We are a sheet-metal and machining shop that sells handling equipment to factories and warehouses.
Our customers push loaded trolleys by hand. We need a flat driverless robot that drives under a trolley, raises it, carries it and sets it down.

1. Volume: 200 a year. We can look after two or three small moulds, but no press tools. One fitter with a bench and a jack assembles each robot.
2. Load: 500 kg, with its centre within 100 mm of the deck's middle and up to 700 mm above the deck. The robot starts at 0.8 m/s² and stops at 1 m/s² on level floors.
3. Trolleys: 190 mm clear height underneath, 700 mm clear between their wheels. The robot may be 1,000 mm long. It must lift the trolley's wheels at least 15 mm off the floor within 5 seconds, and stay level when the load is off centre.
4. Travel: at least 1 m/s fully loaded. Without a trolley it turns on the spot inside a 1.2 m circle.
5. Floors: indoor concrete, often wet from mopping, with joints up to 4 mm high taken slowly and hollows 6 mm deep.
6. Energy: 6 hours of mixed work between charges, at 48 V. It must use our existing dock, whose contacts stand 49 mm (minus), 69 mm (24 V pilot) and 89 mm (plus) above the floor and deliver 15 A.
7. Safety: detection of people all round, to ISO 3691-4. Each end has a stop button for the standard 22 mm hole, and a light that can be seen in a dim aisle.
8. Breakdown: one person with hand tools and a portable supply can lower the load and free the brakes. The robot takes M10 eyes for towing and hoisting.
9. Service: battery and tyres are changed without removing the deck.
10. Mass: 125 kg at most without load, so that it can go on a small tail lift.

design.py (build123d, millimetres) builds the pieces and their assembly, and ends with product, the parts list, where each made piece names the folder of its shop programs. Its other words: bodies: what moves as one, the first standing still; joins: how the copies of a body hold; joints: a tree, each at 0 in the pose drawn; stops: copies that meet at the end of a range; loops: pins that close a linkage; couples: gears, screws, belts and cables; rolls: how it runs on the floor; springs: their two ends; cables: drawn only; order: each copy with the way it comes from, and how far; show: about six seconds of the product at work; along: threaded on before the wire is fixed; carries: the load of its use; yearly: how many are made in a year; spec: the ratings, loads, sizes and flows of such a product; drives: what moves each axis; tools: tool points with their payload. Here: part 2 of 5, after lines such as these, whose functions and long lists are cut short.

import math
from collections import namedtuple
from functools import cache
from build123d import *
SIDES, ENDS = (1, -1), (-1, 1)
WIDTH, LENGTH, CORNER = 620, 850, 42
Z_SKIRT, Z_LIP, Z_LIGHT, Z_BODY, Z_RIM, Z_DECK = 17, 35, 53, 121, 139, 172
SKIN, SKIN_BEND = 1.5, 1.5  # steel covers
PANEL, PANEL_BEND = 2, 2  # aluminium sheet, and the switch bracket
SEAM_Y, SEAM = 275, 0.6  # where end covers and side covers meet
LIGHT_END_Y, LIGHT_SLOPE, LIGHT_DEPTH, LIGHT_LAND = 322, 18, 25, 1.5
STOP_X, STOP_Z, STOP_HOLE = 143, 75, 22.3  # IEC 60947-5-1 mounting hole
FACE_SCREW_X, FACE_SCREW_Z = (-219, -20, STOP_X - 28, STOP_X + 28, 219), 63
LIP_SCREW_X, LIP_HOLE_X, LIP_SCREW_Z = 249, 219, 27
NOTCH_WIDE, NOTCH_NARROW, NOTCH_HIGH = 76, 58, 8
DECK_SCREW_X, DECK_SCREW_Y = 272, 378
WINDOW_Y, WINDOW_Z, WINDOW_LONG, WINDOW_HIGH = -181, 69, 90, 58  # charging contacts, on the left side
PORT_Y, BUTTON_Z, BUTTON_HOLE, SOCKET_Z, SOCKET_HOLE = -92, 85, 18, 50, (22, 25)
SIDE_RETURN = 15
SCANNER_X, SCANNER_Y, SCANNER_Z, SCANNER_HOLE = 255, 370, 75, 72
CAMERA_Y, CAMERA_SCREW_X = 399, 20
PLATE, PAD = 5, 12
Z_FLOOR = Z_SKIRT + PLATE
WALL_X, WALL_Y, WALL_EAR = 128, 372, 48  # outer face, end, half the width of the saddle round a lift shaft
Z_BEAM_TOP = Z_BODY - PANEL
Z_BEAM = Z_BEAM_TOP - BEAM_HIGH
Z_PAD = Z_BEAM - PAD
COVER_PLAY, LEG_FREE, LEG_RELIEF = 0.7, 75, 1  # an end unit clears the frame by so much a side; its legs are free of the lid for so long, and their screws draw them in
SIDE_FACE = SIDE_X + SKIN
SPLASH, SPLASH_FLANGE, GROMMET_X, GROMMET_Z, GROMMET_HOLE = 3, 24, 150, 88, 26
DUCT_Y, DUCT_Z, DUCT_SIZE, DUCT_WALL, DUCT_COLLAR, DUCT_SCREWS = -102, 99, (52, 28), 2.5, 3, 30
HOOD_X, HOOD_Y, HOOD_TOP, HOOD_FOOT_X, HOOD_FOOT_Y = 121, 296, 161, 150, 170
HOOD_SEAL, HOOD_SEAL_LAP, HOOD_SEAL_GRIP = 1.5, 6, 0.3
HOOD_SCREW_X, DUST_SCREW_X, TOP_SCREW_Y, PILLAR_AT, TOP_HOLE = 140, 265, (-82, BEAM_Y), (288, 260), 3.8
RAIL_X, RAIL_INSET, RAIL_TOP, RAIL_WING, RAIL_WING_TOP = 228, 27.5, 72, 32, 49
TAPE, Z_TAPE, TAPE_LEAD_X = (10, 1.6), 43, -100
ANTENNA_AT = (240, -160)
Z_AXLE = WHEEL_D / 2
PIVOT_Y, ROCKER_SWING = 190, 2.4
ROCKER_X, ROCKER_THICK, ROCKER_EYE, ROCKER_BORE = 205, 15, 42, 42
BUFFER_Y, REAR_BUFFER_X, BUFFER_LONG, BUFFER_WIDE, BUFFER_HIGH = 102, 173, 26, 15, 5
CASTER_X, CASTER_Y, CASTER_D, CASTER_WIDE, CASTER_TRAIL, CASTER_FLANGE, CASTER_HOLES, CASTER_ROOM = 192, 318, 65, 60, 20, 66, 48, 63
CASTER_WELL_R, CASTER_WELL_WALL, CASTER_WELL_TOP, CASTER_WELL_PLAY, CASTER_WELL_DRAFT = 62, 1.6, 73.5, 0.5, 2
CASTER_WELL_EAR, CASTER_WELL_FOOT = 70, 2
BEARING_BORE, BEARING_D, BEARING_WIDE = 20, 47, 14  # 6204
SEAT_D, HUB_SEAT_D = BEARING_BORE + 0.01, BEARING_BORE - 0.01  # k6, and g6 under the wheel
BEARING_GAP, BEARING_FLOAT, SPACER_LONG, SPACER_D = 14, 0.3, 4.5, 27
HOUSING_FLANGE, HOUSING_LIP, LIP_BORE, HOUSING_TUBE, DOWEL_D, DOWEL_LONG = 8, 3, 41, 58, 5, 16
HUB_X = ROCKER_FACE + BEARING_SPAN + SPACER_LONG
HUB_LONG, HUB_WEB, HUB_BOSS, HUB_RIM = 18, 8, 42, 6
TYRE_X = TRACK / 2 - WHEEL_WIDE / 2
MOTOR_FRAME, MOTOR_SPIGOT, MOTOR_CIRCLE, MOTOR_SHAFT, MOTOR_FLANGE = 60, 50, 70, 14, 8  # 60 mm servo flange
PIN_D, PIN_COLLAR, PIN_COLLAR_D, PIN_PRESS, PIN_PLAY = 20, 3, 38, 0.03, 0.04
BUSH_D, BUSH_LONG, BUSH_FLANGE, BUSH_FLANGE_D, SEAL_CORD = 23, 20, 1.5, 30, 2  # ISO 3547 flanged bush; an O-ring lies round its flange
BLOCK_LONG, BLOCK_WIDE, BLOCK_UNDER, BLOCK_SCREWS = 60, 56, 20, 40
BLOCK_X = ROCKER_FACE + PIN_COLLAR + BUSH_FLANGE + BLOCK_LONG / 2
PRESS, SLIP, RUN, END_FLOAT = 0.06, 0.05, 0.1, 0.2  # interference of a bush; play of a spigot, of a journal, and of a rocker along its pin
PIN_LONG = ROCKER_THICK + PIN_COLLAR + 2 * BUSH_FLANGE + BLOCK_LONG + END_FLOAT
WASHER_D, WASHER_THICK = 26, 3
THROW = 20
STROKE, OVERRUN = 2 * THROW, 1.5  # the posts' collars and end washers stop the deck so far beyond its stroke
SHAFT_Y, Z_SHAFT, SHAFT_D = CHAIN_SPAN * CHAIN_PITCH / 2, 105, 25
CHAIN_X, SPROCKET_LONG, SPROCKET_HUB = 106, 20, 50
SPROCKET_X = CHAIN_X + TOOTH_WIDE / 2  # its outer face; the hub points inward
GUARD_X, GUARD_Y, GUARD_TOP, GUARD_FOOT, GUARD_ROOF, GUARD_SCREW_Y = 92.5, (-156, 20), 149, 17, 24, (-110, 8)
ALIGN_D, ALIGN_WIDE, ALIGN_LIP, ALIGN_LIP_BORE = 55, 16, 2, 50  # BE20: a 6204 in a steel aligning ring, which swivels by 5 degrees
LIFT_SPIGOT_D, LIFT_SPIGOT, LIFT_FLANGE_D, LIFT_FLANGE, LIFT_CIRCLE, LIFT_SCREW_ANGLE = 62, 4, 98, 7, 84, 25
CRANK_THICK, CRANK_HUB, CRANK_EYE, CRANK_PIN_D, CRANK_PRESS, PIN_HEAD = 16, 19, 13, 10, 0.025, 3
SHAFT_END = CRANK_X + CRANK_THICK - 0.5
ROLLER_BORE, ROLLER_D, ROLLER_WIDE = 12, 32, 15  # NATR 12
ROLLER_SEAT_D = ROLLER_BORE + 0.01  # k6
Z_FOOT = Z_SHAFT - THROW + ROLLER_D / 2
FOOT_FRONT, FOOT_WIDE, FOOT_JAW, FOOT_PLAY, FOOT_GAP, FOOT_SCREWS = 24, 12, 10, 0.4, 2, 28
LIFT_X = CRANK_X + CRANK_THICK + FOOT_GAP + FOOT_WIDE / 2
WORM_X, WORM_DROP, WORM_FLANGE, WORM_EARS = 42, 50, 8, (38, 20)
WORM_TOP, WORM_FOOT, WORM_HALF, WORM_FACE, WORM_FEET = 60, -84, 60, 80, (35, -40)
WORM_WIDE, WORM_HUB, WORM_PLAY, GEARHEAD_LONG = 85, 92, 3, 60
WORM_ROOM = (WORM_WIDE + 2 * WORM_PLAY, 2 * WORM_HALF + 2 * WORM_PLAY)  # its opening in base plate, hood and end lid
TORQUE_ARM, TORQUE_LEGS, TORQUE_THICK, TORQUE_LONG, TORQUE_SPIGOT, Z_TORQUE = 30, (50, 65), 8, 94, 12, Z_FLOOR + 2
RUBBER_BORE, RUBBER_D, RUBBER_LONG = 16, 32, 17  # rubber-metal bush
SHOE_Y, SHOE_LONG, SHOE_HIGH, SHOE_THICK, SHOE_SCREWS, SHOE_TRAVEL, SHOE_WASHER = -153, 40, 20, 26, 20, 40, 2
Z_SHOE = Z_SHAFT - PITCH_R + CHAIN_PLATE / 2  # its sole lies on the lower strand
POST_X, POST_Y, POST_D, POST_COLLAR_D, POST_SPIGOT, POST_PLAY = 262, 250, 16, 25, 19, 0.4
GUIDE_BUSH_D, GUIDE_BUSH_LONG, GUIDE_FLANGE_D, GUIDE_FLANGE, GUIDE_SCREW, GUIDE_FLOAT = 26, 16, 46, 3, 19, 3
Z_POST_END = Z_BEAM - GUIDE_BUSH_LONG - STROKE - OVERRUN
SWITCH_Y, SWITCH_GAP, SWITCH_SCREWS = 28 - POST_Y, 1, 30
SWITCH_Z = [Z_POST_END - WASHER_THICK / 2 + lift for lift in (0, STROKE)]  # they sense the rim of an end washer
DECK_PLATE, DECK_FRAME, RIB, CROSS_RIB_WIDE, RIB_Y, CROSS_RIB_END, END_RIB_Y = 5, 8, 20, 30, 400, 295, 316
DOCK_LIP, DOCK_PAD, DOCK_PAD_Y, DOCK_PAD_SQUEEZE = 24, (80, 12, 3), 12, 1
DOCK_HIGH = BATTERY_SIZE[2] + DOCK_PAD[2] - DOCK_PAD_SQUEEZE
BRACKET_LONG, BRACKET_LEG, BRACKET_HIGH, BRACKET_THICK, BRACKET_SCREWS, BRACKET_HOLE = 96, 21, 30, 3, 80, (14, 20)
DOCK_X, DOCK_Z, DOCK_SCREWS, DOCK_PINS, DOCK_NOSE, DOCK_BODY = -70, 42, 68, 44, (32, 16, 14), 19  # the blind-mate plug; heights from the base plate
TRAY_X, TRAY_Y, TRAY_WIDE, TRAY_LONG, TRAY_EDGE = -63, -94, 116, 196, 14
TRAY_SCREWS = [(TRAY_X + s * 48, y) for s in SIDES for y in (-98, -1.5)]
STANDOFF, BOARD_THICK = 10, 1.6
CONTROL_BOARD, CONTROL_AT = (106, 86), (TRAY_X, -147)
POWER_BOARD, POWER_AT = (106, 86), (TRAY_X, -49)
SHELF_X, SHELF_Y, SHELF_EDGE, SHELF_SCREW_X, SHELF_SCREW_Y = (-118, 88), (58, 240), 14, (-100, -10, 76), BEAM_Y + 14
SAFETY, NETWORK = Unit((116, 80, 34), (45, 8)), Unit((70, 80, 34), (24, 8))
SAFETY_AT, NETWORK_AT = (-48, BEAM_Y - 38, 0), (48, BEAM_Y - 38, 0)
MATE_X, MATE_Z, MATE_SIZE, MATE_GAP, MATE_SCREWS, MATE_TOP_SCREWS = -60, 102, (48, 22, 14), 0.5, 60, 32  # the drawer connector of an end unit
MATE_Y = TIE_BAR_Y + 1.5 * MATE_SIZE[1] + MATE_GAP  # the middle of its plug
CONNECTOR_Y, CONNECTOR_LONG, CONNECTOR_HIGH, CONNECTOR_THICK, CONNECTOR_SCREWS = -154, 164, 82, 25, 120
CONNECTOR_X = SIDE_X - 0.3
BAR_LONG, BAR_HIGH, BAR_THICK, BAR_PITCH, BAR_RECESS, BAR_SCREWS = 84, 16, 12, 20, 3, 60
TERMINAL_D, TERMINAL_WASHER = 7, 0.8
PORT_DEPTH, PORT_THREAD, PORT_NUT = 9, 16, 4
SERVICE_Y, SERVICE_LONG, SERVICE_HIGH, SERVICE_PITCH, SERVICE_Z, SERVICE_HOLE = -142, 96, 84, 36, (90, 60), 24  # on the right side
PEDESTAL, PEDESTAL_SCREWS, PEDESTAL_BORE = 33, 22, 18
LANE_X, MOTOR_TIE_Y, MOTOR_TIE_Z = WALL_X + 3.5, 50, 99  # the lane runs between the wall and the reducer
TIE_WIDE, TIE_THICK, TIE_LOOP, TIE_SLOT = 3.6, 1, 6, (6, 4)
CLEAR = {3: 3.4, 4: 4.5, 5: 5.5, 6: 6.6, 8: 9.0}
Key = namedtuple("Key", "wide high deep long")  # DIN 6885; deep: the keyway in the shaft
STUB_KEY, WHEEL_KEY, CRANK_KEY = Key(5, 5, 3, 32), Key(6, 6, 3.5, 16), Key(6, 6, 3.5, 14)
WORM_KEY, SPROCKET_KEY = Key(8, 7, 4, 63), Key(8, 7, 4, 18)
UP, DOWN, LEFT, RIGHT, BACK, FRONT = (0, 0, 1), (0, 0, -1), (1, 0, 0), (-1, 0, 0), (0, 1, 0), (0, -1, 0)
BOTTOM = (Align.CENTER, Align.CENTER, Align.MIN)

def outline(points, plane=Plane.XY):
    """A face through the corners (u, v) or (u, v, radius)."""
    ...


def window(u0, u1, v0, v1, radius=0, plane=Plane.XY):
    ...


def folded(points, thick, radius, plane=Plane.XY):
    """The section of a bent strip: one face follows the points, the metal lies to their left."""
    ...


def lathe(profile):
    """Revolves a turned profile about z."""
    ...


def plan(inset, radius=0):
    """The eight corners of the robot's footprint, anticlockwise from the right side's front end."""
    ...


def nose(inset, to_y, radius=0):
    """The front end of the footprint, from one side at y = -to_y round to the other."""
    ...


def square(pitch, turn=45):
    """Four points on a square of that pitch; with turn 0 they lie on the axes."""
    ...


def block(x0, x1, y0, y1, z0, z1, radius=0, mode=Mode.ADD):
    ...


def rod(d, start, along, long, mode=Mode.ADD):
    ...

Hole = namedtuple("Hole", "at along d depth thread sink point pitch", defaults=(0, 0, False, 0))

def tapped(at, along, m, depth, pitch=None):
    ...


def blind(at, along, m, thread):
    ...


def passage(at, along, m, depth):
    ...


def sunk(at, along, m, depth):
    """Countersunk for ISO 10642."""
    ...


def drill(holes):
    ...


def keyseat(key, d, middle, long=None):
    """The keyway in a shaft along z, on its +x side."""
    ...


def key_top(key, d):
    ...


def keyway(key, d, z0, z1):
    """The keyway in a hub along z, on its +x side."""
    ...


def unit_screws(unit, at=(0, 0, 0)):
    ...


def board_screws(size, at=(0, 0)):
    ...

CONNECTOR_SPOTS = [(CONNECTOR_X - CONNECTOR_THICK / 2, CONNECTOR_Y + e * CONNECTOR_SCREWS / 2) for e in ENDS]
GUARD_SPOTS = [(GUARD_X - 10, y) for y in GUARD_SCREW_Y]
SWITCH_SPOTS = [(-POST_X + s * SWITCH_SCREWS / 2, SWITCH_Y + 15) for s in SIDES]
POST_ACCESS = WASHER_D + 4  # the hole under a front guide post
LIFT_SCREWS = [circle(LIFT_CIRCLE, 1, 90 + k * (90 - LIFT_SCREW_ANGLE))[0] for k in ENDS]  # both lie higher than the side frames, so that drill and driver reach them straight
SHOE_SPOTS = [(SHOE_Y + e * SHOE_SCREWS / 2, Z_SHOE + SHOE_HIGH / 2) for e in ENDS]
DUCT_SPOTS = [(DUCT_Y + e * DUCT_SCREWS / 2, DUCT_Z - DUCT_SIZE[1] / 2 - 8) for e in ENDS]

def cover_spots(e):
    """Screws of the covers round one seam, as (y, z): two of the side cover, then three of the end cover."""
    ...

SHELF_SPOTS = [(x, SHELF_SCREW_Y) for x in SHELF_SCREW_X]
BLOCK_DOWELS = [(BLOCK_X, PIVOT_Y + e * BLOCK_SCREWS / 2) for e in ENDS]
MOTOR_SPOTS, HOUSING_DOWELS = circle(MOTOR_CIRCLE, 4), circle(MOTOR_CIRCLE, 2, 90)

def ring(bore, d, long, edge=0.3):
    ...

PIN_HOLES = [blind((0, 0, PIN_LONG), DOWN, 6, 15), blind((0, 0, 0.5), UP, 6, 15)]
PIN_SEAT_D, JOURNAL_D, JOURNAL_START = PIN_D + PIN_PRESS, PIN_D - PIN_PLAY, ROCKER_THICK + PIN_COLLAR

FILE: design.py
PIVOT_PIN = [(0, 0.5), (PIN_SEAT_D / 2, 0.5, 0.8), (PIN_SEAT_D / 2, ROCKER_THICK), (PIN_COLLAR_D / 2, ROCKER_THICK, 0.5), (PIN_COLLAR_D / 2, JOURNAL_START, 0.5), (JOURNAL_D / 2, JOURNAL_START),
             (JOURNAL_D / 2, PIN_LONG, 0.8), (0, PIN_LONG)]


@cache
def make_pivot_pin():
    """Stainless, hardened and ground. It is pressed into the rocker arm and screwed up to its collar, so it can be renewed. The inner seal runs on the collar."""
    with BuildPart() as pin:
        lathe(PIVOT_PIN)
        drill(PIN_HOLES)
    return pin.part


BLOCK_OVER = Z_PAD - Z_AXLE
PIVOT_BLOCK_HOLES = [passage((x, y, -BLOCK_UNDER), UP, 6, BLOCK_UNDER + BLOCK_OVER) for x, y in square(BLOCK_SCREWS)]
PIVOT_BLOCK_DOWELS = [Hole((x - BLOCK_X, y - PIVOT_Y, BLOCK_OVER), DOWN, DOWEL_D, BLOCK_UNDER + BLOCK_OVER) for x, y in BLOCK_DOWELS]


@cache
def make_pivot_block():
    with BuildPart() as housing:
        block(-BLOCK_LONG / 2, BLOCK_LONG / 2, -BLOCK_WIDE / 2, BLOCK_WIDE / 2, -BLOCK_UNDER, BLOCK_OVER)
        rod(BUSH_D, (-BLOCK_LONG / 2, 0, 0), LEFT, BLOCK_LONG, Mode.SUBTRACT)
        chamfer(housing.edges().filter_by(GeomType.CIRCLE), 0.5)
        drill(PIVOT_BLOCK_HOLES + PIVOT_BLOCK_DOWELS)
    return housing.part


def disc(d):
    with BuildPart() as washer:
        with BuildSketch():
            Circle(d / 2)
            Circle(CLEAR[6] / 2, mode=Mode.SUBTRACT)
        extrude(amount=WASHER_THICK)
    return washer.part


@cache
def make_end_washer():
    return disc(WASHER_D)


@cache
def make_pivot_cap():
    """It keeps the rocker in its block, and the outer seal runs on it."""
    return disc(PIN_COLLAR_D)


def well_room(grown=0):
    """The room inside a caster well, grown by so much: a drafted cup, and the collar on it."""
    r, top, neck, collar = CASTER_WELL_R + grown, CASTER_WELL_TOP - CASTER_WELL_WALL + grown, CASTER_FLANGE + 2 * (CASTER_WELL_PLAY + grown), Z_PAD - CASTER_WELL_PLAY
    with BuildPart() as room:
        revolve(outline([(0, Z_FLOOR), (r, Z_FLOOR), (r - (top - Z_FLOOR) * math.tan(math.radians(CASTER_WELL_DRAFT)), top, 3 + grown), (0, top)], Plane.XZ), Axis.Z)
        with BuildSketch(Plane.XY.offset(collar)):
            RectangleRounded(neck, neck, 8 + grown, rotation=45)
        extrude(amount=collar - top + 1, dir=DOWN, taper=-CASTER_WELL_DRAFT)
        fillet(room.faces().filter_by(Axis.Z).sort_by(Axis.Z)[1].inner_wires()[0].edges(), 1.5 * CASTER_WELL_WALL - grown)
    return room.part


@cache
def make_caster_well():
    """A closed cup round a front caster, bedded on the base plate in sealant. Its collar hugs the caster's flange up to the bar, so spray and grit fall back to the floor."""
    with BuildPart() as well:
        add(well_room(CASTER_WELL_WALL))
        block(-7, 7, -CASTER_WELL_EAR - 6, CASTER_WELL_EAR + 6, Z_FLOOR, Z_FLOOR + CASTER_WELL_FOOT, 3)
        add(well_room(), mode=Mode.SUBTRACT)
        drill([passage((0, e * CASTER_WELL_EAR, Z_FLOOR), UP, 4, CASTER_WELL_FOOT) for e in ENDS])
    return well.part


# ================================================================ lift
LIFT_SHAFT = [(0, -SHAFT_END), (SEAT_D / 2, -SHAFT_END, 0.8), (SEAT_D / 2, -WALL_X), (SHAFT_D / 2 - 0.01, -WALL_X, 0.5), (SHAFT_D / 2 - 0.01, WALL_X, 0.5),
              (SEAT_D / 2, WALL_X), (SEAT_D / 2, SHAFT_END, 0.8), (0, SHAFT_END)]
CRANK_KEY_AT, SPROCKET_KEY_AT = SHAFT_END - 0.5 - CRANK_KEY.long / 2, SPROCKET_X - SPROCKET_LONG / 2
SHAFT_KEYSEATS = [(WORM_KEY, SHAFT_D, WORM_X, WORM_KEY.long), (SPROCKET_KEY, SHAFT_D, SPROCKET_KEY_AT, SPROCKET_KEY.long),
                  *[(CRANK_KEY, BEARING_BORE, s * (CRANK_KEY_AT + CRANK_KEY.wide / 2), CRANK_KEY.long + 2 * CRANK_KEY.wide) for s in SIDES]]


@cache
def make_lift_shaft():
    """Front and rear shaft are alike; all keyways lie in one line, which phases the cranks. Bearings and cranks are pressed on at the bench."""
    with BuildPart() as shaft:
        lathe(LIFT_SHAFT)
        for seat in SHAFT_KEYSEATS:
            keyseat(*seat)
    return shaft.part


ALIGN_DEEP = (BEARING_WIDE + ALIGN_WIDE) / 2 + BEARING_FLOAT
LIFT_HOUSING_LONG = ALIGN_DEEP + ALIGN_LIP
LIFT_HOUSING = [(ALIGN_D / 2, -LIFT_SPIGOT, 0.5), (LIFT_SPIGOT_D / 2, -LIFT_SPIGOT, 0.5), (LIFT_SPIGOT_D / 2, 0), (LIFT_FLANGE_D / 2, 0, 1), (LIFT_FLANGE_D / 2, LIFT_FLANGE, 0.5), (LIFT_SPIGOT_D / 2, LIFT_FLANGE),
                (LIFT_SPIGOT_D / 2, LIFT_HOUSING_LONG, 0.5), (ALIGN_LIP_BORE / 2, LIFT_HOUSING_LONG), (ALIGN_LIP_BORE / 2, ALIGN_DEEP), (ALIGN_D / 2, ALIGN_DEEP)]
LIFT_HOUSING_HOLES = [passage((v, u, LIFT_FLANGE), DOWN, 5, LIFT_FLANGE) for u, v in LIFT_SCREWS]


@cache
def make_lift_housing():
    """Its spigot lies in the wall's saddle, which takes the load. Its bore is H7 and slides on the self-aligning bearing, so the welded walls need be neither square nor exactly spaced."""
    with BuildPart() as housing:
        lathe(LIFT_HOUSING)
        drill(LIFT_HOUSING_HOLES)
    return housing.part


CRANK_SET_HOLE = tapped((CRANK_HUB, 0, CRANK_THICK / 2), RIGHT, 6, CRANK_HUB - BEARING_BORE / 2)


@cache
def make_crank():
    """The keyway points to +x, the pin stands at -x."""
    lean = math.asin((CRANK_HUB - CRANK_EYE) / THROW)
    hub, eye = [(x - r * math.sin(lean), r * math.cos(lean)) for x, r in ((0, CRANK_HUB), (-THROW, CRANK_EYE))]
    with BuildPart() as crank:
        with BuildSketch():
            with BuildLine():
                ThreePointArc(hub, (CRANK_HUB, 0), (hub[0], -hub[1]))
                Line((hub[0], -hub[1]), (eye[0], -eye[1]))
                ThreePointArc((eye[0], -eye[1]), (-THROW - CRANK_EYE, 0), eye)
                Line(eye, hub)
            make_face()
        extrude(amount=CRANK_THICK)
        drill([Hole((x, 0, 0), UP, d, CRANK_THICK) for x, d in ((0, BEARING_BORE), (-THROW, CRANK_PIN_D))])
        chamfer([e for e in crank.edges().filter_by(GeomType.CIRCLE) if e.is_closed], 0.5)
        keyway(CRANK_KEY, BEARING_BORE, 0, CRANK_THICK)
        drill([CRANK_SET_HOLE])
    return crank.part


CRANK_PIN_END, CRANK_SEAT_D = 0.5 - CRANK_THICK, CRANK_PIN_D + CRANK_PRESS
CRANK_PIN = [(0, CRANK_PIN_END), (CRANK_SEAT_D / 2, CRANK_PIN_END, 0.8), (CRANK_SEAT_D / 2, 0), (ROLLER_SEAT_D / 2, 0, 0.3), (ROLLER_SEAT_D / 2, ROLLER_WIDE),
             (9, ROLLER_WIDE), (9, ROLLER_WIDE + PIN_HEAD, 0.5), (0, ROLLER_WIDE + PIN_HEAD)]


@cache
def make_crank_pin():
    """Both seats are ground: the thinner is pressed into the crank, the thicker carries the roller."""
    with BuildPart() as pin:
        lathe(CRANK_PIN)
    return pin.part


FOOT_HIGH = Z_RIM - Z_FOOT
FOOT_HOLES = [blind((0, e * FOOT_SCREWS / 2, FOOT_HIGH), DOWN, 6, 14) for e in ENDS]
FOOT_SLOT = ROLLER_D + FOOT_PLAY


def lift_foot(stock=0):
    """stock: what is left for grinding on both tracks."""
    r, rear, low = FOOT_SLOT / 2 - stock, THROW / 2 + 2 + FOOT_SLOT / 2, -FOOT_SLOT - FOOT_JAW
    side = [(-FOOT_FRONT, FOOT_HIGH), (-FOOT_FRONT, -stock, 2), (rear, -stock, r), (rear, stock - FOOT_SLOT, r), (4 - FOOT_FRONT, stock - FOOT_SLOT, 2), (4 - FOOT_FRONT, low, 2),
            (rear + FOOT_JAW, low, FOOT_SLOT / 2 + FOOT_JAW), (rear + FOOT_JAW, FOOT_HIGH)]
    with BuildPart() as foot:
        extrude(outline(side, Plane.YZ), FOOT_WIDE / 2, both=True)
        drill(FOOT_HOLES)
    return foot.part


@cache
def make_lift_foot():
    """A yoke with two hardened tracks: the roller pushes the deck up on the one and pulls it down on the other, so the deck stays level wherever its load lies."""
    return lift_foot()


POST_REST, POST_LOW = Z_BEAM + GUIDE_FLANGE + OVERRUN - Z_RIM, Z_POST_END - Z_RIM
GUIDE_POST = [(0, POST_LOW), ((POST_D - POST_PLAY) / 2, POST_LOW, 1), ((POST_D - POST_PLAY) / 2, POST_REST), (POST_COLLAR_D / 2, POST_REST, 0.5), (POST_COLLAR_D / 2, 0, 0.5),
              ((POST_D - SLIP) / 2, 0), ((POST_D - SLIP) / 2, POST_SPIGOT, 1), (0, POST_SPIGOT)]
POST_HOLES = [blind((0, 0, POST_SPIGOT), DOWN, 8, 14), blind((0, 0, POST_LOW), UP, 6, 15)]


@cache
def make_guide_post():
    """Its collar is drawn up against the deck. It takes side loads only, on a ground and hard-chromed stem, in a bush that is too short to cock."""
    with BuildPart() as post:
        lathe(GUIDE_POST)
        drill(POST_HOLES)
    return post.part


# The deck is guided like a bridge, so that it may flex without binding (the rated load on its edges moves a stem by up to 1.4 mm):
# the front right post is held both ways, the front left only along the robot, the rear right only across it, and the rear left is free.
# The bushes are acetal and run dry; a screw through the flange keeps each in its seat and clocks it.
GUIDE_SCREW_HOLE = passage((GUIDE_SCREW, 0, GUIDE_FLANGE), DOWN, 4, GUIDE_FLANGE)


def guide_profile(bore):
    """The flange stands on z = 0, the barrel points to -z."""
    r = (GUIDE_BUSH_D - RUN) / 2
    return [(bore / 2, -GUIDE_BUSH_LONG, 0.5), (r, -GUIDE_BUSH_LONG, 0.5), (r, 0), (GUIDE_FLANGE_D / 2, 0), (GUIDE_FLANGE_D / 2, GUIDE_FLANGE, 0.3), (bore / 2, GUIDE_FLANGE, 0.5)]


def guide(bore, slot=0):
    with BuildPart() as sleeve:
        lathe(guide_profile(bore))
        if slot:
            block(-bore / 2, bore / 2, -bore / 2 - slot, bore / 2 + slot, -GUIDE_BUSH_LONG, GUIDE_FLANGE, bore / 2, Mode.SUBTRACT)
        drill([GUIDE_SCREW_HOLE])
    return sleeve.part


@cache
def make_guide_bush():
    return guide(POST_D)


@cache
def make_slotted_bush():
    return guide(POST_D, GUIDE_FLOAT)


@cache
def make_wide_bush():
    return guide(POST_D + 2 * GUIDE_FLOAT)


SHOE_HOLES = [blind((y - SHOE_Y, z - Z_SHOE, SHOE_THICK), DOWN, 5, 20) for y, z in SHOE_SPOTS]


@cache
def make_chain_shoe():
    """It stands inside the loop next to the front sprocket, and is clamped through the wall's slots. Its travel takes up 14 mm of chain, which is more than a link."""
    u = SHOE_LONG / 2
    with BuildPart() as shoe:
        extrude(outline([(-u, 7, 3), (10 - u, 0, 14), (u - 10, 0, 20), (u, 3, 3), (u, SHOE_HIGH, 3), (-u, SHOE_HIGH, 3)]), SHOE_THICK)
        drill(SHOE_HOLES)
    return shoe.part


@cache
def make_chain_guard():
    """It walls the chain off from the harness."""
    y0, y1 = GUARD_Y
    section = [(GUARD_X - GUARD_FOOT, Z_FLOOR), (GUARD_X + SKIN, Z_FLOOR), (GUARD_X + SKIN, GUARD_TOP - SKIN), (GUARD_X + GUARD_ROOF, GUARD_TOP - SKIN)]
    with BuildPart() as guard:
        extrude(folded(section, SKIN, SKIN_BEND, Plane.XZ.offset(-y1)), y1 - y0, dir=FRONT)
        block(0, WALL_X, y0, GUARD_SCREW_Y[0] - 12, 0, Z_FLOOR + SKIN + SKIN_BEND, mode=Mode.SUBTRACT)  # its foot stops short of the gearhead's flange
        with BuildSketch(Plane.YZ.offset(GUARD_X)):
            with Locations((DUCT_Y, DUCT_Z)):
                RectangleRounded(*[size + 2 for size in DUCT_SIZE], 6)
        extrude(amount=SKIN, mode=Mode.SUBTRACT)
        drill([passage((x, y, Z_FLOOR), UP, 4, SKIN) for x, y in GUARD_SPOTS])
    return guard.part


def duct(long):
    """A closed way for cables through a wall. Its collar lies on z = 0 and is screwed to the wall below the opening; the tube points to -z."""
    (w, h), drop = DUCT_SIZE, DUCT_SPOTS[0][1] - DUCT_Z
    with BuildPart() as tube:
        block(-w / 2, w / 2, -h / 2, h / 2, -long, 0, 6)
        block(-w / 2 - 2, w / 2 + 2, drop - 6, h / 2 + 2, 0, DUCT_COLLAR, 6)
        block(DUCT_WALL - w / 2, w / 2 - DUCT_WALL, DUCT_WALL - h / 2, h / 2 - DUCT_WALL, -long, DUCT_COLLAR, 6 - DUCT_WALL, Mode.SUBTRACT)
        fillet([e for face in tube.faces().sort_by(Axis.Z)[::len(tube.faces()) - 1] for e in face.inner_wires()[0].edges()], 1.2)
        drill([passage((e * DUCT_SCREWS / 2, drop, 0), UP, 4, DUCT_COLLAR) for e in ENDS])
    return tube.part


@cache
def make_left_duct():
    """It reaches between the chain's strands to the guard."""
    return duct(WALL_X - GUARD_X + 2)


@cache
def make_right_duct():
    return duct(PLATE + 2)


Z_WORM = Z_SHAFT - WORM_DROP
TORQUE_ARM_HOLES = [*[passage((s * WORM_FEET[0], 0, Z_SHAFT + WORM_FEET[1] - Z_TORQUE), BACK, 8, TORQUE_THICK) for s in SIDES], Hole((0, 0, Z_WORM - Z_TORQUE), BACK, 14, TORQUE_THICK)]
TORQUE_SEAT = Hole((0, TORQUE_ARM, 0), UP, RUBBER_D - PRESS, TORQUE_THICK)


@cache
def make_torque_arm():
    """The worm box rides on its shaft. Its foot pushes against the heel of this steel angle, which passes the torque to the base plate through a rubber bush. The middle hole lets the key reach the worm."""
    (foot, back), t = TORQUE_LEGS, TORQUE_THICK
    with BuildPart() as arm:
        extrude(outline([(0, 0), (foot, 0), (foot, t), (t, t), (t, back), (0, back)], Plane.YZ), TORQUE_LONG / 2, both=True)
        drill([TORQUE_SEAT])
        chamfer([e for e in arm.edges().filter_by(GeomType.CIRCLE) if e.is_closed and e.center().Z < t / 2], 0.5)
        drill(TORQUE_ARM_HOLES)
    return arm.part


def angle_bracket(long, leg, high, thick, holes, opening=None, lip=0):
    """Its back stands on y = 0, and its foot points to -y. The bend's radius is one thickness. opening: its width, height and middle in the back. lip: its top is folded toward +y."""
    with BuildPart() as bracket:
        extrude(folded([(-leg, 0), (0, 0), (0, high), *[(lip, high)] * bool(lip)], thick, thick, Plane.YZ), long / 2, both=True)
        if opening:
            w, h, z = opening
            extrude(window(-w / 2, w / 2, z - h / 2, z + h / 2, 3, Plane.XZ), thick, mode=Mode.SUBTRACT)
        drill(holes)
    return bracket.part


SWITCH_HOLES = [Hole((0, 0, z - Z_FLOOR), FRONT, 8.4, PANEL) for z in SWITCH_Z]


@cache
def make_switch_bracket():
    foot = [passage((x + POST_X, SWITCH_Y - y, 0), UP, 4, PANEL) for x, y in SWITCH_SPOTS]
    return angle_bracket(SWITCH_SCREWS + 14, 23, SWITCH_Z[1] + 9 - Z_FLOOR, PANEL, foot + SWITCH_HOLES)


BRACKET_FOOT = [passage((s * BRACKET_SCREWS / 2, -BRACKET_HOLE[0], 0), UP, 5, BRACKET_THICK) for s in SIDES]


@cache
def make_battery_bracket():
    """It stays on the pack's rear end; the two screws in its foot free the pack."""
    back = [passage((s * BRACKET_SCREWS / 4, 0, BRACKET_HOLE[1]), FRONT, 5, BRACKET_THICK) for s in SIDES]
    return angle_bracket(BRACKET_LONG, BRACKET_LEG, BRACKET_HIGH, BRACKET_THICK, BRACKET_FOOT + back)


DOCK_HOLES = [tapped((s * DOCK_SCREWS / 2, 0, DOCK_Z), FRONT, 4, BRACKET_THICK) for s in SIDES]


@cache
def make_battery_dock():
    """It stays in the robot, and holds the plug that the pack slides onto. Its lip holds the pack's front end down, so the plug carries nothing."""
    return angle_bracket(BRACKET_LONG, BRACKET_LEG, DOCK_HIGH, BRACKET_THICK, BRACKET_FOOT + DOCK_HOLES, (DOCK_PINS + 10, DOCK_NOSE[1] + 2, DOCK_Z), DOCK_LIP)


SERVICE_PORTS = [(SERVICE_Y + e * SERVICE_PITCH / 2, z) for z in SERVICE_Z for e in ENDS]  # release key, reset button, rescue socket, sounder


@cache
def make_service_bracket():
    ports = [Hole((y - SERVICE_Y, 0, z - Z_FLOOR), FRONT, PORT_THREAD + 0.2, BRACKET_THICK) for y, z in SERVICE_PORTS]
    return angle_bracket(SERVICE_LONG, BRACKET_LEG, SERVICE_HIGH, BRACKET_THICK, BRACKET_FOOT + ports)


SHELF_UNIT_SPOTS = unit_screws(SAFETY, SAFETY_AT) + unit_screws(NETWORK, NETWORK_AT)


@cache
def make_shelf():
    """It carries the safety controller and the Ethernet switch, and leads the rear end's cables over the lift shaft; its edge keeps them from the chain."""
    (x0, x1), (y0, y1) = SHELF_X, SHELF_Y
    with BuildPart() as shelf:
        extrude(folded([(x0, 0), (x1, 0), (x1, SHELF_EDGE)], PANEL, PANEL_BEND, Plane.XZ.offset(-y1)), y1 - y0, dir=FRONT)
        with BuildSketch():
            with Locations(*[(x, y1 - 40) for x in range(x0 + 14, x1 - 10, 30)]):
                RectangleRounded(*TIE_SLOT, 1, rotation=90)
        extrude(amount=PANEL, mode=Mode.SUBTRACT)
        drill([passage((x, y, 0), UP, m, PANEL) for m, spots in ((3, SHELF_SPOTS), (4, SHELF_UNIT_SPOTS)) for x, y in spots])
    return shelf.part


# ================================================================ deck
DECK_SPOTS = [(s * DECK_SCREW_X, e * DECK_SCREW_Y) for s in (-1, 0, 1) for e in (-1, 0, 1) if s or e]
POST_SPOTS = [(s * POST_X, e * POST_Y) for e in ENDS for s in SIDES]
FEET = [(s * LIFT_X, e * SHAFT_Y + THROW / 2) for e in ENDS for s in SIDES]  # the cranks swing to the rear
FOOT_SPOTS = [(x, y + k * FOOT_SCREWS / 2) for x, y in FEET for k in ENDS]
DECK_PLATE_HOLES = [sunk((x, y, DECK_PLATE), DOWN, 5, DECK_PLATE) for x, y in DECK_SPOTS]
DECK_FRAME_HOLES = [*[tapped((x, y, DECK_FRAME), DOWN, 5, DECK_FRAME) for x, y in DECK_SPOTS], *[sunk((x, y, DECK_FRAME), DOWN, m, DECK_FRAME) for m, spots in ((6, FOOT_SPOTS), (8, POST_SPOTS)) for x, y in spots]]


@cache
def make_deck_plate():
    with BuildPart() as plate:
        extrude(outline(plan(PANEL + 0.6, 3)), DECK_PLATE)
        drill(DECK_PLATE_HOLES)
    return plate.part


@cache
def make_deck_frame():
    with BuildPart() as frame:
        with BuildSketch():
            add(outline(plan(PANEL + 0.1, PANEL_BEND)))
            add(window(20 - LIFT_X, LIFT_X - 20, -HOOD_Y - 3, HOOD_Y + 3, 25), mode=Mode.SUBTRACT)  # the hood comes out through here
            for s in SIDES:
                for e in ENDS:
                    add(window(s * 20, s * (LIFT_X - 20), e * (END_RIB_Y + 20), e * (RIB_Y - 5), 15), mode=Mode.SUBTRACT)
                    for y0, y1 in ((16, POST_Y - 24), (POST_Y + 24, 358)):
                        add(window(s * (LIFT_X + 20), s * 288, e * y0, e * y1, 15), mode=Mode.SUBTRACT)
        extrude(amount=DECK_FRAME)
        drill(DECK_FRAME_HOLES)
    return frame.part


LONG_RIB_HOLES = [passage((0, y, RIB / 2), DOWN, 6, RIB) for x, y in FOOT_SPOTS if x > 0]
END_RIB_X = LIFT_X - RIB / 2
CROSS_RIB_SPAN = (LIFT_X + RIB / 2 - POST_X, CROSS_RIB_END - POST_X)

CROSS_RIB_HOLE = Hole((0, 0, -RIB / 2), UP, POST_D, RIB, sink=POST_D + 1)


@cache
def make_long_rib():
    with BuildPart() as rib:
        Box(RIB, 2 * RIB_Y, RIB)
        drill(LONG_RIB_HOLES)
    return rib.part


@cache
def make_end_rib():
    """It ties the long ribs together as near the guide posts as the hood allows."""
    with BuildPart() as rib:
        Box(2 * END_RIB_X, CROSS_RIB_WIDE, RIB)
    return rib.part


@cache
def make_cross_rib():
    with BuildPart() as rib:
        block(*CROSS_RIB_SPAN, -CROSS_RIB_WIDE / 2, CROSS_RIB_WIDE / 2, -RIB / 2, RIB / 2)
        drill([CROSS_RIB_HOLE])
    return rib.part


@cache
def make_end_rim():
    """Its ends meet the side rims edge to edge, in open corner welds. The notch clears the camera's view."""
    side, *face, other = plan(0)[:4]
    trim = PANEL * math.tan(math.pi / 8) / math.sqrt(2)
    with BuildPart() as rim:
        extrude(folded([(side[0] + trim, side[1] - trim), *face, (other[0] - trim, other[1] - trim)], PANEL, PANEL_BEND), Z_DECK - Z_RIM)
        notch = [(-NOTCH_WIDE / 2, 0), (NOTCH_WIDE / 2, 0), (NOTCH_NARROW / 2, NOTCH_HIGH, 2), (-NOTCH_NARROW / 2, NOTCH_HIGH, 2)]
        extrude(outline(notch, Plane.XZ.offset(LENGTH / 2)), -PANEL, mode=Mode.SUBTRACT)
    return rim.part


@cache
def make_side_rim():
    with BuildPart() as rim:
        Box(PANEL, -2 * plan(PANEL)[0][1], Z_DECK - Z_RIM, align=BOTTOM)
    return rim.part


# ================================================================ covers; the rear end repeats the front
FACE = -LENGTH / 2
END_Y = SEAM_Y + SEAM / 2
MATE_TOP_SPOTS = [(MATE_X + s * MATE_TOP_SCREWS / 2, -MATE_Y) for s in SIDES]


@cache
def make_end_cover():
    with BuildPart() as cover:
        extrude(folded(nose(0, END_Y), SKIN, SKIN_BEND, Plane.XY.offset(Z_SKIRT)), Z_BODY - Z_SKIRT)
        block(-WIDTH, WIDTH, -LENGTH, -LIGHT_END_Y, 0, Z_LIGHT, mode=Mode.SUBTRACT)
        drill([passage((x, FACE, FACE_SCREW_Z), BACK, 4, SKIN) for x in FACE_SCREW_X] + [Hole((STOP_X, FACE, STOP_Z), BACK, STOP_HOLE, SKIN)])
        drill([passage((s * WIDTH / 2, y, z), (-s, 0, 0), 4, SKIN) for s in SIDES for y, z in cover_spots(-1)[2:]])
    return cover.part


@cache
def make_end_lid():
    """The scanners' openings run out toward the middle, so that the end slides off under the lowered deck; its edges leave the cover's legs free to spring."""
    with BuildPart() as lid:
        with BuildSketch():
            add(outline(nose(SKIN + 0.05, END_Y, SKIN_BEND)))
            with Locations(*[(s * SCANNER_X, -SCANNER_Y) for s in SIDES]):
                Circle(SCANNER_HOLE / 2, mode=Mode.SUBTRACT)
                Rectangle(SCANNER_HOLE, SCANNER_Y, align=(Align.CENTER, Align.MIN), mode=Mode.SUBTRACT)
            for s in SIDES:
                add(window(s * (WIDTH / 2 - SKIN - LEG_RELIEF), s * WIDTH, -END_Y - LEG_FREE, 0), mode=Mode.SUBTRACT)
            with Locations((WORM_X, -SHAFT_Y)):
                RectangleRounded(*WORM_ROOM, WORM_PLAY, mode=Mode.SUBTRACT)
            with Locations((0, -CAMERA_Y)):
                Circle(7, mode=Mode.SUBTRACT)
            with Locations(*[(s * CAMERA_SCREW_X, -CAMERA_Y) for s in SIDES], *MATE_TOP_SPOTS):
                Circle(CLEAR[3] / 2, mode=Mode.SUBTRACT)
        extrude(amount=SKIN)
    return lid.part


LIP_END_Y = LIGHT_END_Y + 0.3
DIFFUSER_END_Y = LIP_END_Y + SKIN + SKIN_BEND + 0.3
DIFFUSER_SCREW_INSET = (LIGHT_SLOPE + LIGHT_DEPTH) / 2
DIFFUSER_SPOTS = [p for s in SIDES for p in ((s * 100, FACE + DIFFUSER_SCREW_INSET), (s * (WIDTH / 2 - DIFFUSER_SCREW_INSET), -LIGHT_END_Y - 18))]


@cache
def make_lip():
    with BuildPart() as lip:
        extrude(folded(nose(0, LIP_END_Y), SKIN, SKIN_BEND, Plane.XY.offset(Z_SKIRT)), Z_LIP - Z_SKIRT)
        drill([passage((s * x, FACE, LIP_SCREW_Z), BACK, 4, SKIN) for s in SIDES for x in (LIP_SCREW_X, LIP_HOLE_X)])  # the inner pair stays open
    return lip.part


@cache
def make_lip_shelf():
    """Its ends are bent up, and close the light's recess. The wide holes let the diffuser grow as it warms."""
    outer, inner, flat_y = SKIN + 0.05, RAIL_INSET + SKIN, LIP_END_Y + SKIN + SKIN_BEND
    with BuildPart() as shelf:
        with BuildSketch():
            add(outline(nose(outer, flat_y, SKIN_BEND) + nose(inner, flat_y, 6)[::-1]))
            with Locations(*DIFFUSER_SPOTS):
                Circle(2, mode=Mode.SUBTRACT)
        extrude(amount=SKIN)
        for s in SIDES:
            tab = folded([(-flat_y - 1, 0), (-LIP_END_Y, 0), (-LIP_END_Y, Z_LIGHT - Z_LIP + SKIN)], SKIN, SKIN_BEND, Plane.YZ.offset(s * (WIDTH / 2 - inner)))
            extrude(tab, inner - outer, dir=(s, 0, 0))
    return shelf.part


DIFFUSER_PLAY, DIFFUSER_CORNER = 0.7, 8  # under the light rail and the cover
DIFFUSER_HIGH = Z_LIGHT - Z_LIP - DIFFUSER_PLAY
DIFFUSER_HOLES = [blind((x, y, 0), UP, 3, 8) for x, y in DIFFUSER_SPOTS]


@cache
def make_diffuser():
    """A light guide of clear acrylic. The LEDs shine into its polished back; its matt face slopes in under the cover, glows, and lights the lip and the floor."""
    top, slope_high = SKIN, DIFFUSER_HIGH - LIGHT_LAND
    with BuildPart() as lens:
        loft([outline(nose(inset, DIFFUSER_END_Y), Plane.XY.offset(z)) for inset, z in ((top + slope_high, 0), (top, slope_high))], ruled=True)
        extrude(outline(nose(top, DIFFUSER_END_Y), Plane.XY.offset(slope_high)), LIGHT_LAND)
        extrude(outline(nose(LIGHT_DEPTH, SEAM_Y, DIFFUSER_CORNER)), DIFFUSER_HIGH, mode=Mode.SUBTRACT)
        drill(DIFFUSER_HOLES)
    return lens.part


CLINCH_HOLE, STANDOFF_HOLE = 5.4, 4.2


def tape_line(short):
    """The rail's face in plan: across the end, and round both corners."""
    _, (x, y), _, _ = plan(RAIL_INSET)[:4]
    reach = (RAIL_WING - short) / math.sqrt(2)
    return [(x - reach, y + reach), (x, y), (-x, y), (reach - x, y + reach)]


@cache
def make_light_rail():
    """It stands on the lip's shelf and carries the LED tape, which faces outward. Its top shades the light, and holds the nuts for the end cover."""
    web, knee = FACE + RAIL_INSET, SKIN + SKIN_BEND
    section = [(web + SKIN, Z_LIP), (web + SKIN, Z_LIGHT + SKIN), (FACE + 2 * SKIN, Z_LIGHT + SKIN), (FACE + 2 * SKIN, RAIL_TOP)]
    with BuildPart() as rail:
        extrude(folded(section, SKIN, SKIN_BEND, Plane.YZ), RAIL_X, both=True)
        extrude(folded(tape_line(0), SKIN, SKIN_BEND, Plane.XY.offset(Z_LIP)), RAIL_WING_TOP - Z_LIP)
        block(STOP_X - 17, STOP_X + 17, FACE, FACE + SKIN + knee, 0, Z_BODY, mode=Mode.SUBTRACT)  # room for the stop button
        drill([Hole((x, FACE + SKIN, FACE_SCREW_Z), BACK, CLINCH_HOLE, SKIN) for x in FACE_SCREW_X] + [Hole((TAPE_LEAD_X, web, Z_TAPE), BACK, 7, SKIN)])
    return rail.part


def side_cover(openings):
    """Its outer face stands on x = 0, the inside toward -x. openings: faces in y and z."""
    with BuildPart() as cover:
        extrude(folded([(0, Z_SKIRT), (0, Z_BODY), (-SIDE_RETURN, Z_BODY)], SKIN, SKIN_BEND, Plane.XZ), SEAM_Y - SEAM / 2, both=True)
        drill([passage((0, y, z), RIGHT, 4, SKIN) for e in ENDS for y, z in cover_spots(e)[:2]])
        extrude(openings, SKIN, dir=RIGHT, mode=Mode.SUBTRACT)
    return cover.part


@cache
def make_left_cover():
    with BuildSketch(Plane.YZ) as openings:
        with Locations((WINDOW_Y, WINDOW_Z)):
            RectangleRounded(WINDOW_LONG, WINDOW_HIGH, 1)
        with Locations((PORT_Y, BUTTON_Z)):
            Circle(BUTTON_HOLE / 2)
        with Locations((PORT_Y, SOCKET_Z)):
            RectangleRounded(*SOCKET_HOLE, 1)
    return side_cover(openings.sketch)


@cache
def make_right_cover():
    """It has the openings of the service panel."""
    with BuildSketch(Plane.YZ) as openings:
        with Locations(*[(-y, z) for y, z in SERVICE_PORTS]):
            Circle(SERVICE_HOLE / 2)
    return side_cover(openings.sketch)


PILLAR_SPOTS = [(s * PILLAR_AT[0], e * PILLAR_AT[1]) for s in SIDES for e in ENDS]
DUST_SPOTS, HOOD_SPOTS = [[(s * x, y) for s in SIDES for y in TOP_SCREW_Y] for x in (DUST_SCREW_X, HOOD_SCREW_X)]


@cache
def make_dust_cover():
    """Its tongues close the end lids behind the scanners."""
    end, tongue = SEAM_Y - SEAM / 2, SCANNER_HOLE / 2 - SEAM
    with BuildPart() as cover:
        with BuildSketch():
            add(window(HOOD_X - PANEL, SIDE_FACE - SIDE_RETURN - SEAM, -end, end, 1))
            add(window(SCANNER_X - tongue, SCANNER_X + tongue, 16 - SCANNER_Y, SCANNER_Y - 16))
            for e in ENDS:  # round the lift's bearings, cranks and feet
                add(window(0, LIFT_X + 14, e * HOOD_FOOT_Y, e * (SEAM_Y + 10), 5), mode=Mode.SUBTRACT)
                with Locations((POST_X, e * POST_Y)):
                    Circle(POST_COLLAR_D / 2 + 3, mode=Mode.SUBTRACT)
                with Locations((SCANNER_X, e * SCANNER_Y)):
                    Circle(SCANNER_HOLE / 2, mode=Mode.SUBTRACT)
            with Locations(*[(x, y) for x, y in DUST_SPOTS + HOOD_SPOTS + PILLAR_SPOTS if x > 0]):
                Circle(TOP_HOLE / 2, mode=Mode.SUBTRACT)
            add(window(TYRE_X - 4, HUB_X + HUB_WEB + 4, -40, 40, 5), mode=Mode.SUBTRACT)  # the tyre rises through here
            with Locations(ANTENNA_AT):
                Circle(6, mode=Mode.SUBTRACT)
        extrude(amount=PANEL)
    return cover.part


@cache
def make_hood():
    """It covers the lift's motor, the chain and the electrics, inside the deck's frame. The top of the worm box stands through it."""
    knee = PANEL + PANEL_BEND
    hat = [(HOOD_FOOT_X, Z_BODY + PANEL), (HOOD_X, Z_BODY + PANEL), (HOOD_X, HOOD_TOP), (-HOOD_X, HOOD_TOP), (-HOOD_X, Z_BODY + PANEL), (-HOOD_FOOT_X, Z_BODY + PANEL)]
    with BuildPart() as hood:
        extrude(folded(hat, PANEL, PANEL_BEND, Plane.XZ), HOOD_Y - knee, both=True)
        for e in ENDS:
            block(-WIDTH, WIDTH, e * HOOD_FOOT_Y, e * HOOD_Y, 0, Z_BODY + knee, mode=Mode.SUBTRACT)
        extrude(folded([(HOOD_Y, Z_BODY + 1), (HOOD_Y, HOOD_TOP), (-HOOD_Y, HOOD_TOP), (-HOOD_Y, Z_BODY + 1)], PANEL, PANEL_BEND, Plane.YZ), HOOD_X - knee - 2, both=True)
        with BuildSketch(Plane.XY.offset(HOOD_TOP)):
            with Locations((WORM_X, -SHAFT_Y)):
                RectangleRounded(*WORM_ROOM, WORM_PLAY)
        extrude(amount=-PANEL, mode=Mode.SUBTRACT)
        drill([Hole((x, y, Z_BODY), UP, TOP_HOLE, PANEL) for x, y in HOOD_SPOTS])
    return hood.part


@cache
def make_hood_seal():
    """A rubber lip, stuck on the hood, which closes round the worm box and lets it move."""
    with BuildPart() as seal:
        with BuildSketch():
            RectangleRounded(*[size + 2 * HOOD_SEAL_LAP for size in WORM_ROOM], HOOD_SEAL_LAP)
            RectangleRounded(WORM_WIDE - 2 * HOOD_SEAL_GRIP, 2 * (WORM_HALF - HOOD_SEAL_GRIP), WORM_PLAY, mode=Mode.SUBTRACT)
        extrude(amount=HOOD_SEAL)
    return seal.part


PEDESTAL_HIGH = SCANNER_Z - Z_FLOOR
PEDESTAL_HOLES = [*[passage((x, y, PEDESTAL_HIGH), DOWN, 5, PEDESTAL_HIGH) for x, y in square(PEDESTAL_SCREWS)], Hole((0, 0, PEDESTAL_HIGH), DOWN, PEDESTAL_BORE, PEDESTAL_HIGH)]


@cache
def make_scanner_pedestal():
    with BuildPart() as pedestal:
        with BuildSketch():
            RectangleRounded(PEDESTAL, PEDESTAL, 5)
        extrude(amount=PEDESTAL_HIGH)
        drill(PEDESTAL_HOLES)
    return pedestal.part


# ================================================================ connector panel, tray and boards
# The panel is drawn lying on its back: x along the robot, y up from the base plate, its face on z = 0.
BARS = [(WINDOW_Y - CONNECTOR_Y, WINDOW_Z + k * BAR_PITCH - Z_FLOOR) for k in (1, 0, -1)]  # plus, pilot, minus
BAR_POCKET, BAR_DEPTH, POCKET_CORNER = (WINDOW_LONG + 2, BAR_HIGH + 2), BAR_THICK + BAR_RECESS, 3.5
PORTS = [(PORT_Y - CONNECTOR_Y, z - Z_FLOOR) for z in (BUTTON_Z, SOCKET_Z)]
PORT_POCKETS = [(BUTTON_HOLE + 3, BUTTON_HOLE + 3), (SOCKET_HOLE[0] + 2, SOCKET_HOLE[1] + 2)]
TERMINALS = [(x + e * BAR_SCREWS / 2, y) for x, y in BARS for e in ENDS]  # brass sleeves take the screws' clamping force off the acetal
TERMINAL_LONG = CONNECTOR_THICK - BAR_DEPTH
CONNECTOR_HOLES = [*[Hole((x, y, -BAR_DEPTH), DOWN, TERMINAL_D + 0.2, TERMINAL_LONG) for x, y in TERMINALS],
                   *[tapped((x, y, -PORT_DEPTH), DOWN, PORT_THREAD, CONNECTOR_THICK - PORT_DEPTH, 1) for x, y in PORTS]]
CONNECTOR_FOOT_HOLES = [blind((y - CONNECTOR_Y, 0, x - CONNECTOR_X), BACK, 4, 12.5) for x, y in CONNECTOR_SPOTS]


@cache
def make_connector_panel():
    with BuildPart() as panel:
        block(-CONNECTOR_LONG / 2, CONNECTOR_LONG / 2, 0, CONNECTOR_HIGH, -CONNECTOR_THICK, 0, 4)
        for (x, y), (long, high), depth in [*[(at, BAR_POCKET, BAR_DEPTH) for at in BARS], *[(at, size, PORT_DEPTH) for at, size in zip(PORTS, PORT_POCKETS)]]:
            block(x - long / 2, x + long / 2, y - high / 2, y + high / 2, -depth, 0, POCKET_CORNER, Mode.SUBTRACT)
        drill(CONNECTOR_HOLES + CONNECTOR_FOOT_HOLES)
    return panel.part


BAR_HOLES = [blind((e * BAR_SCREWS / 2, 0, -BAR_THICK / 2), UP, 4, 7.5) for e in ENDS]


@cache
def make_contact_bar():
    with BuildPart() as bar:
        Box(BAR_LONG, BAR_HIGH, BAR_THICK)
        drill(BAR_HOLES)
    return bar.part


STANDOFF_SPOTS = board_screws(CONTROL_BOARD, CONTROL_AT) + board_screws(POWER_BOARD, POWER_AT)


@cache
def make_tray():
    with BuildPart() as tray:
        extrude(folded([(-TRAY_WIDE / 2, 0), (TRAY_WIDE / 2, 0), (TRAY_WIDE / 2, TRAY_EDGE)], PANEL, PANEL_BEND, Plane.XZ), TRAY_LONG / 2, both=True)
        drill([Hole((x - TRAY_X, y - TRAY_Y, 0), UP, d, PANEL) for d, spots in ((CLEAR[4], TRAY_SCREWS), (STANDOFF_HOLE, STANDOFF_SPOTS)) for x, y in spots])
    return tray.part


BOARD_CORNER, BOARD_HOLE = 3, 3.2


def board(size):
    with BuildPart() as laminate:
        with BuildSketch():
            RectangleRounded(*size, BOARD_CORNER)
            with Locations(*board_screws(size)):
                Circle(BOARD_HOLE / 2, mode=Mode.SUBTRACT)
        extrude(amount=BOARD_THICK)
    return laminate.part


# Where the plugs stand on the boards.
CONTROL_SOCKETS = {"front light": (-35, -36), "computer": (-20, -36), "lift drive": (-3, -36), "pilot": (11, -36), "button": (21, -36), "supply": (34, -35.5),
                   "right drive": (-35.5, 36), "sounder": (-24, 36), "battery": (-12.5, 36), "safety": (5, 36), "rear light": (22.5, 36), "left drive": (36.5, 36),
                   "release": (-47.5, -6), "rescue": (-47.5, -18), "network": (47, 20)}
POWER_SOCKETS = {"battery": (-14, 32), "contactor": (18, 32), "button": (9, 17),
                 **{name: (14 * k - 42, -27) for k, name in enumerate(["rescue", "converter", "charger", "right drive", "lift drive", "chopper", "left drive"])}}


@cache
def make_control_board():
    return board(CONTROL_BOARD)


@cache
def make_power_board():
    return board(POWER_BOARD)


# ================================================================ standard parts
HEADS = {"ISO4762": {3: (5.5, 3), 4: (7, 4), 5: (8.5, 5), 6: (10, 6), 8: (13, 8)}, "ISO7380": {3: (5.7, 1.65), 4: (7.6, 2.2), 5: (9.5, 2.75)}}
HEX_KEYS = {"ISO4762": {3: 2.5, 4: 3, 5: 4, 6: 5, 8: 6}, "ISO7380": {3: 2, 4: 2.5, 5: 3}, "ISO10642": {4: 2.5, 5: 3, 6: 4, 8: 5}, "ISO4026": {6: 3}}


@cache
def make_screw(standard, m, long):
    tip = [(0, -long), (m / 2, -long, m / 10)]
    d, top = HEADS.get(standard, {}).get(m, (m, 0))
    heads = {"ISO4762": [(m / 2, 0), (d / 2, 0), (d / 2, top, m / 10)],
             "ISO7380": [(m / 2, 0), (d / 2, 0), (d / 2, 0.15 * top), (0.45 * d, 0.4 * top), (0.35 * d, 0.75 * top), (0.22 * d, top)],
             "ISO10642": [(m / 2, -0.62 * m), (1.12 * m, 0)],
             "ISO4026": [(m / 2, 0)]}
    with BuildPart() as screw:
        lathe(tip + heads[standard] + [(0, top)])
        with BuildSketch(Plane.XY.offset(top)):
            RegularPolygon(HEX_KEYS[standard][m] / 2, 6, major_radius=False)
        extrude(amount=-0.4 * m, mode=Mode.SUBTRACT)
    return screw.part


@cache
def make_ring(bore, d, long):
    """Washers, standoffs and the rings of bearings."""
    with BuildPart() as part:
        lathe([p[:2] for p in ring(bore, d, long)])
    return part.part


@cache
def make_bearing_outer():
    with BuildPart() as part:
        lathe([(14.35, 0), (BEARING_D / 2, 0, 0.3), (BEARING_D / 2, BEARING_WIDE, 0.3), (14.35, BEARING_WIDE)])
    return part.part


@cache
def make_lift_bearing_outer():
    over = (ALIGN_WIDE - BEARING_WIDE) / 2
    with BuildPart() as part:
        lathe([(14.35, 0), (BEARING_D / 2, 0), (BEARING_D / 2, -over), (ALIGN_D / 2, -over, 0.6), (ALIGN_D / 2, BEARING_WIDE + over, 0.6), (BEARING_D / 2, BEARING_WIDE + over),
               (BEARING_D / 2, BEARING_WIDE), (14.35, BEARING_WIDE)])
    return part.part


@cache
def make_pivot_bush():
    """The flange stands on z = 0, the barrel is pressed in toward -z."""
    with BuildPart() as sleeve:
        lathe([(PIN_D / 2, -BUSH_LONG, 0.3), (BUSH_D / 2, -BUSH_LONG, 0.5), (BUSH_D / 2, 0), (BUSH_FLANGE_D / 2, 0), (BUSH_FLANGE_D / 2, BUSH_FLANGE), (PIN_D / 2, BUSH_FLANGE, 0.5)])
    return sleeve.part


@cache
def make_pivot_seal():
    with BuildPart() as seal:
        Torus((BUSH_FLANGE_D + SEAL_CORD) / 2, SEAL_CORD / 2)
    return seal.part


@cache
def make_battery_pad():
    with BuildPart() as pad:
        Box(*DOCK_PAD, align=BOTTOM)
    return pad.part


@cache
def make_floor_plug():
    r = POST_ACCESS / 2
    with BuildPart() as plug:
        lathe([(0, -1), (r + 2, -1, 0.5), (r + 2, 0), (r, 0), (r, PLATE), (r + 0.8, PLATE), (r - 0.5, PLATE + 2), (r - 2, PLATE + 2), (r - 2, 1), (0, 1)])
    return plug.part


@cache
def make_nut(m, flats, high):
    with BuildPart() as nut:
        with BuildSketch():
            RegularPolygon(flats / 2, 6, major_radius=False)
            Circle(m / 2, mode=Mode.SUBTRACT)
        extrude(amount=high)
    return nut.part


@cache
def make_ring_nut(m, d, high):
    with BuildPart() as nut:
        with BuildSketch():
            Circle(d / 2)
            Circle(m / 2, mode=Mode.SUBTRACT)
            with PolarLocations(d / 2, 4, 45):
                Rectangle(3, 4, mode=Mode.SUBTRACT)
        extrude(amount=high)
    return nut.part


@cache
def make_clinch_nut():
    with BuildPart() as nut:
        lathe([(2, -0.9), (CLINCH_HOLE / 2, -0.9), (CLINCH_HOLE / 2, 0), (3.95, 0), (3.95, 2), (2, 2)])
    return nut.part


@cache
def make_dowel(d, long):
    with BuildPart() as pin:
        lathe([(0, 0), (d / 2, 0, d / 10), (d / 2, long, d / 10), (0, long)])
    return pin.part


@cache
def make_key(key, rounded=True):
    """It lies along z, with its underside on x = 0."""
    with BuildPart() as bar:
        extrude(window(-key.wide / 2, key.wide / 2, -key.long / 2, key.long / 2, key.wide / 2 * rounded, Plane.YZ), key.high)
    return bar.part


@cache
def make_buffer():
    with BuildPart() as buffer:
        Box(BUFFER_WIDE, BUFFER_LONG, BUFFER_HIGH, align=BOTTOM)
    return buffer.part


@cache
def make_cable_tie():
    """It runs through two slots of a wall, and round a lead that lies along z on the wall's +x face."""
    r, reach = TIE_LOOP / 2, LANE_X - WALL_X + TIE_LOOP / 2
    with BuildPart() as tie:
        with BuildSketch():
            for grown, mode in ((TIE_THICK, Mode.ADD), (0, Mode.SUBTRACT)):
                x0, x1, y = -PLATE - grown, reach + grown, r + grown
                add(outline([(x0, -y, grown), (x1, -y, y), (x1, y, y), (x0, y, grown)]), mode=mode)
            add(window(0.5, 4.5, r + TIE_THICK / 2, r + 4, 0.5))
        extrude(amount=TIE_WIDE / 2, both=True)
    return tie.part


@cache
def make_grommet():
    r, t = GROMMET_HOLE / 2, SPLASH / 2
    with BuildPart() as grommet:
        lathe([(r - 2, -t - 1.5, 0.7), (r + 1, -t - 1.5, 0.7), (r + 1, -t), (r, -t), (r, t), (r + 1, t), (r + 1, t + 1.5, 0.7), (r - 2, t + 1.5, 0.7)])
    return grommet.part


@cache
def make_torque_bush():
    """Rubber between two steel sleeves, of which the inner is the longer."""
    inner, outer = RUBBER_BORE / 2 + 2, RUBBER_D / 2 - 1.5
    half = [(RUBBER_BORE / 2, 0), (inner, 0), (inner, 2), (outer, 2), (outer, 1), (RUBBER_D / 2, 1, 0.4)]
    with BuildPart() as sleeve:
        lathe(half + [(r, RUBBER_LONG - z, *rest) for r, z, *rest in half[::-1]])
    return sleeve.part


PILLAR_LONG, PILLAR_THREAD = Z_BEAM_TOP - Z_BEAM, 8


@cache
def make_pillar():
    with BuildPart() as pillar:
        with BuildSketch():
            RegularPolygon(2.75, 6, major_radius=False)
        extrude(amount=PILLAR_LONG)
        rod(3, (0, 0, 0), DOWN, PILLAR_THREAD)
        rod(3, (0, 0, PILLAR_LONG), DOWN, PILLAR_THREAD, Mode.SUBTRACT)
    return pillar.part


# ================================================================ bought units: motors and gearing
# A motor stands on its flange at z = 0, with the shaft toward -z and the connector toward +x.
GAP = 0.1  # between the fixed and the turning part of a unit
MOTOR_SHAFT_LONG, MOTOR_KEY, MOTOR_PLUG = 30, Key(5, 5, 3, 20), (9, 27, 10)


def motor(long):
    half = MOTOR_FRAME / 2
    with BuildPart() as case:
        block(-half, half, -half, half, 0, long, 4)
        with BuildSketch(Plane.XY.offset(MOTOR_FLANGE)):
            with Locations(*square(MOTOR_FRAME)):
                RectangleRounded(22, 22, 5)
        extrude(amount=long, mode=Mode.SUBTRACT)
        rod(MOTOR_SPIGOT, (0, 0, 0), DOWN, 3)
        block(half - 1, half + MOTOR_PLUG[2], -9, 9, *MOTOR_PLUG[:2])
        rod(MOTOR_SHAFT + GAP, (0, 0, -3), UP, long + 3, Mode.SUBTRACT)
        rod(33, (0, 0, 11), UP, long - 22, Mode.SUBTRACT)
        drill([passage((x, y, 0), UP, 5, MOTOR_FLANGE) for x, y in MOTOR_SPOTS])
    return case.part


def keyed_stub():
    rod(MOTOR_SHAFT, (0, 0, 0), DOWN, MOTOR_SHAFT_LONG)
    block(0, key_top(MOTOR_KEY, MOTOR_SHAFT), -MOTOR_KEY.wide / 2, MOTOR_KEY.wide / 2, 2 - MOTOR_SHAFT_LONG, 2 - MOTOR_SHAFT_LONG + MOTOR_KEY.long)


def keyed_socket(face):
    """The bore that takes a motor's keyed shaft, whose flange stands at z = face."""
    rod(MOTOR_SHAFT, (0, 0, face), DOWN, MOTOR_SHAFT_LONG + 1, Mode.SUBTRACT)
    keyway(MOTOR_KEY, MOTOR_SHAFT, face - MOTOR_SHAFT_LONG, face)
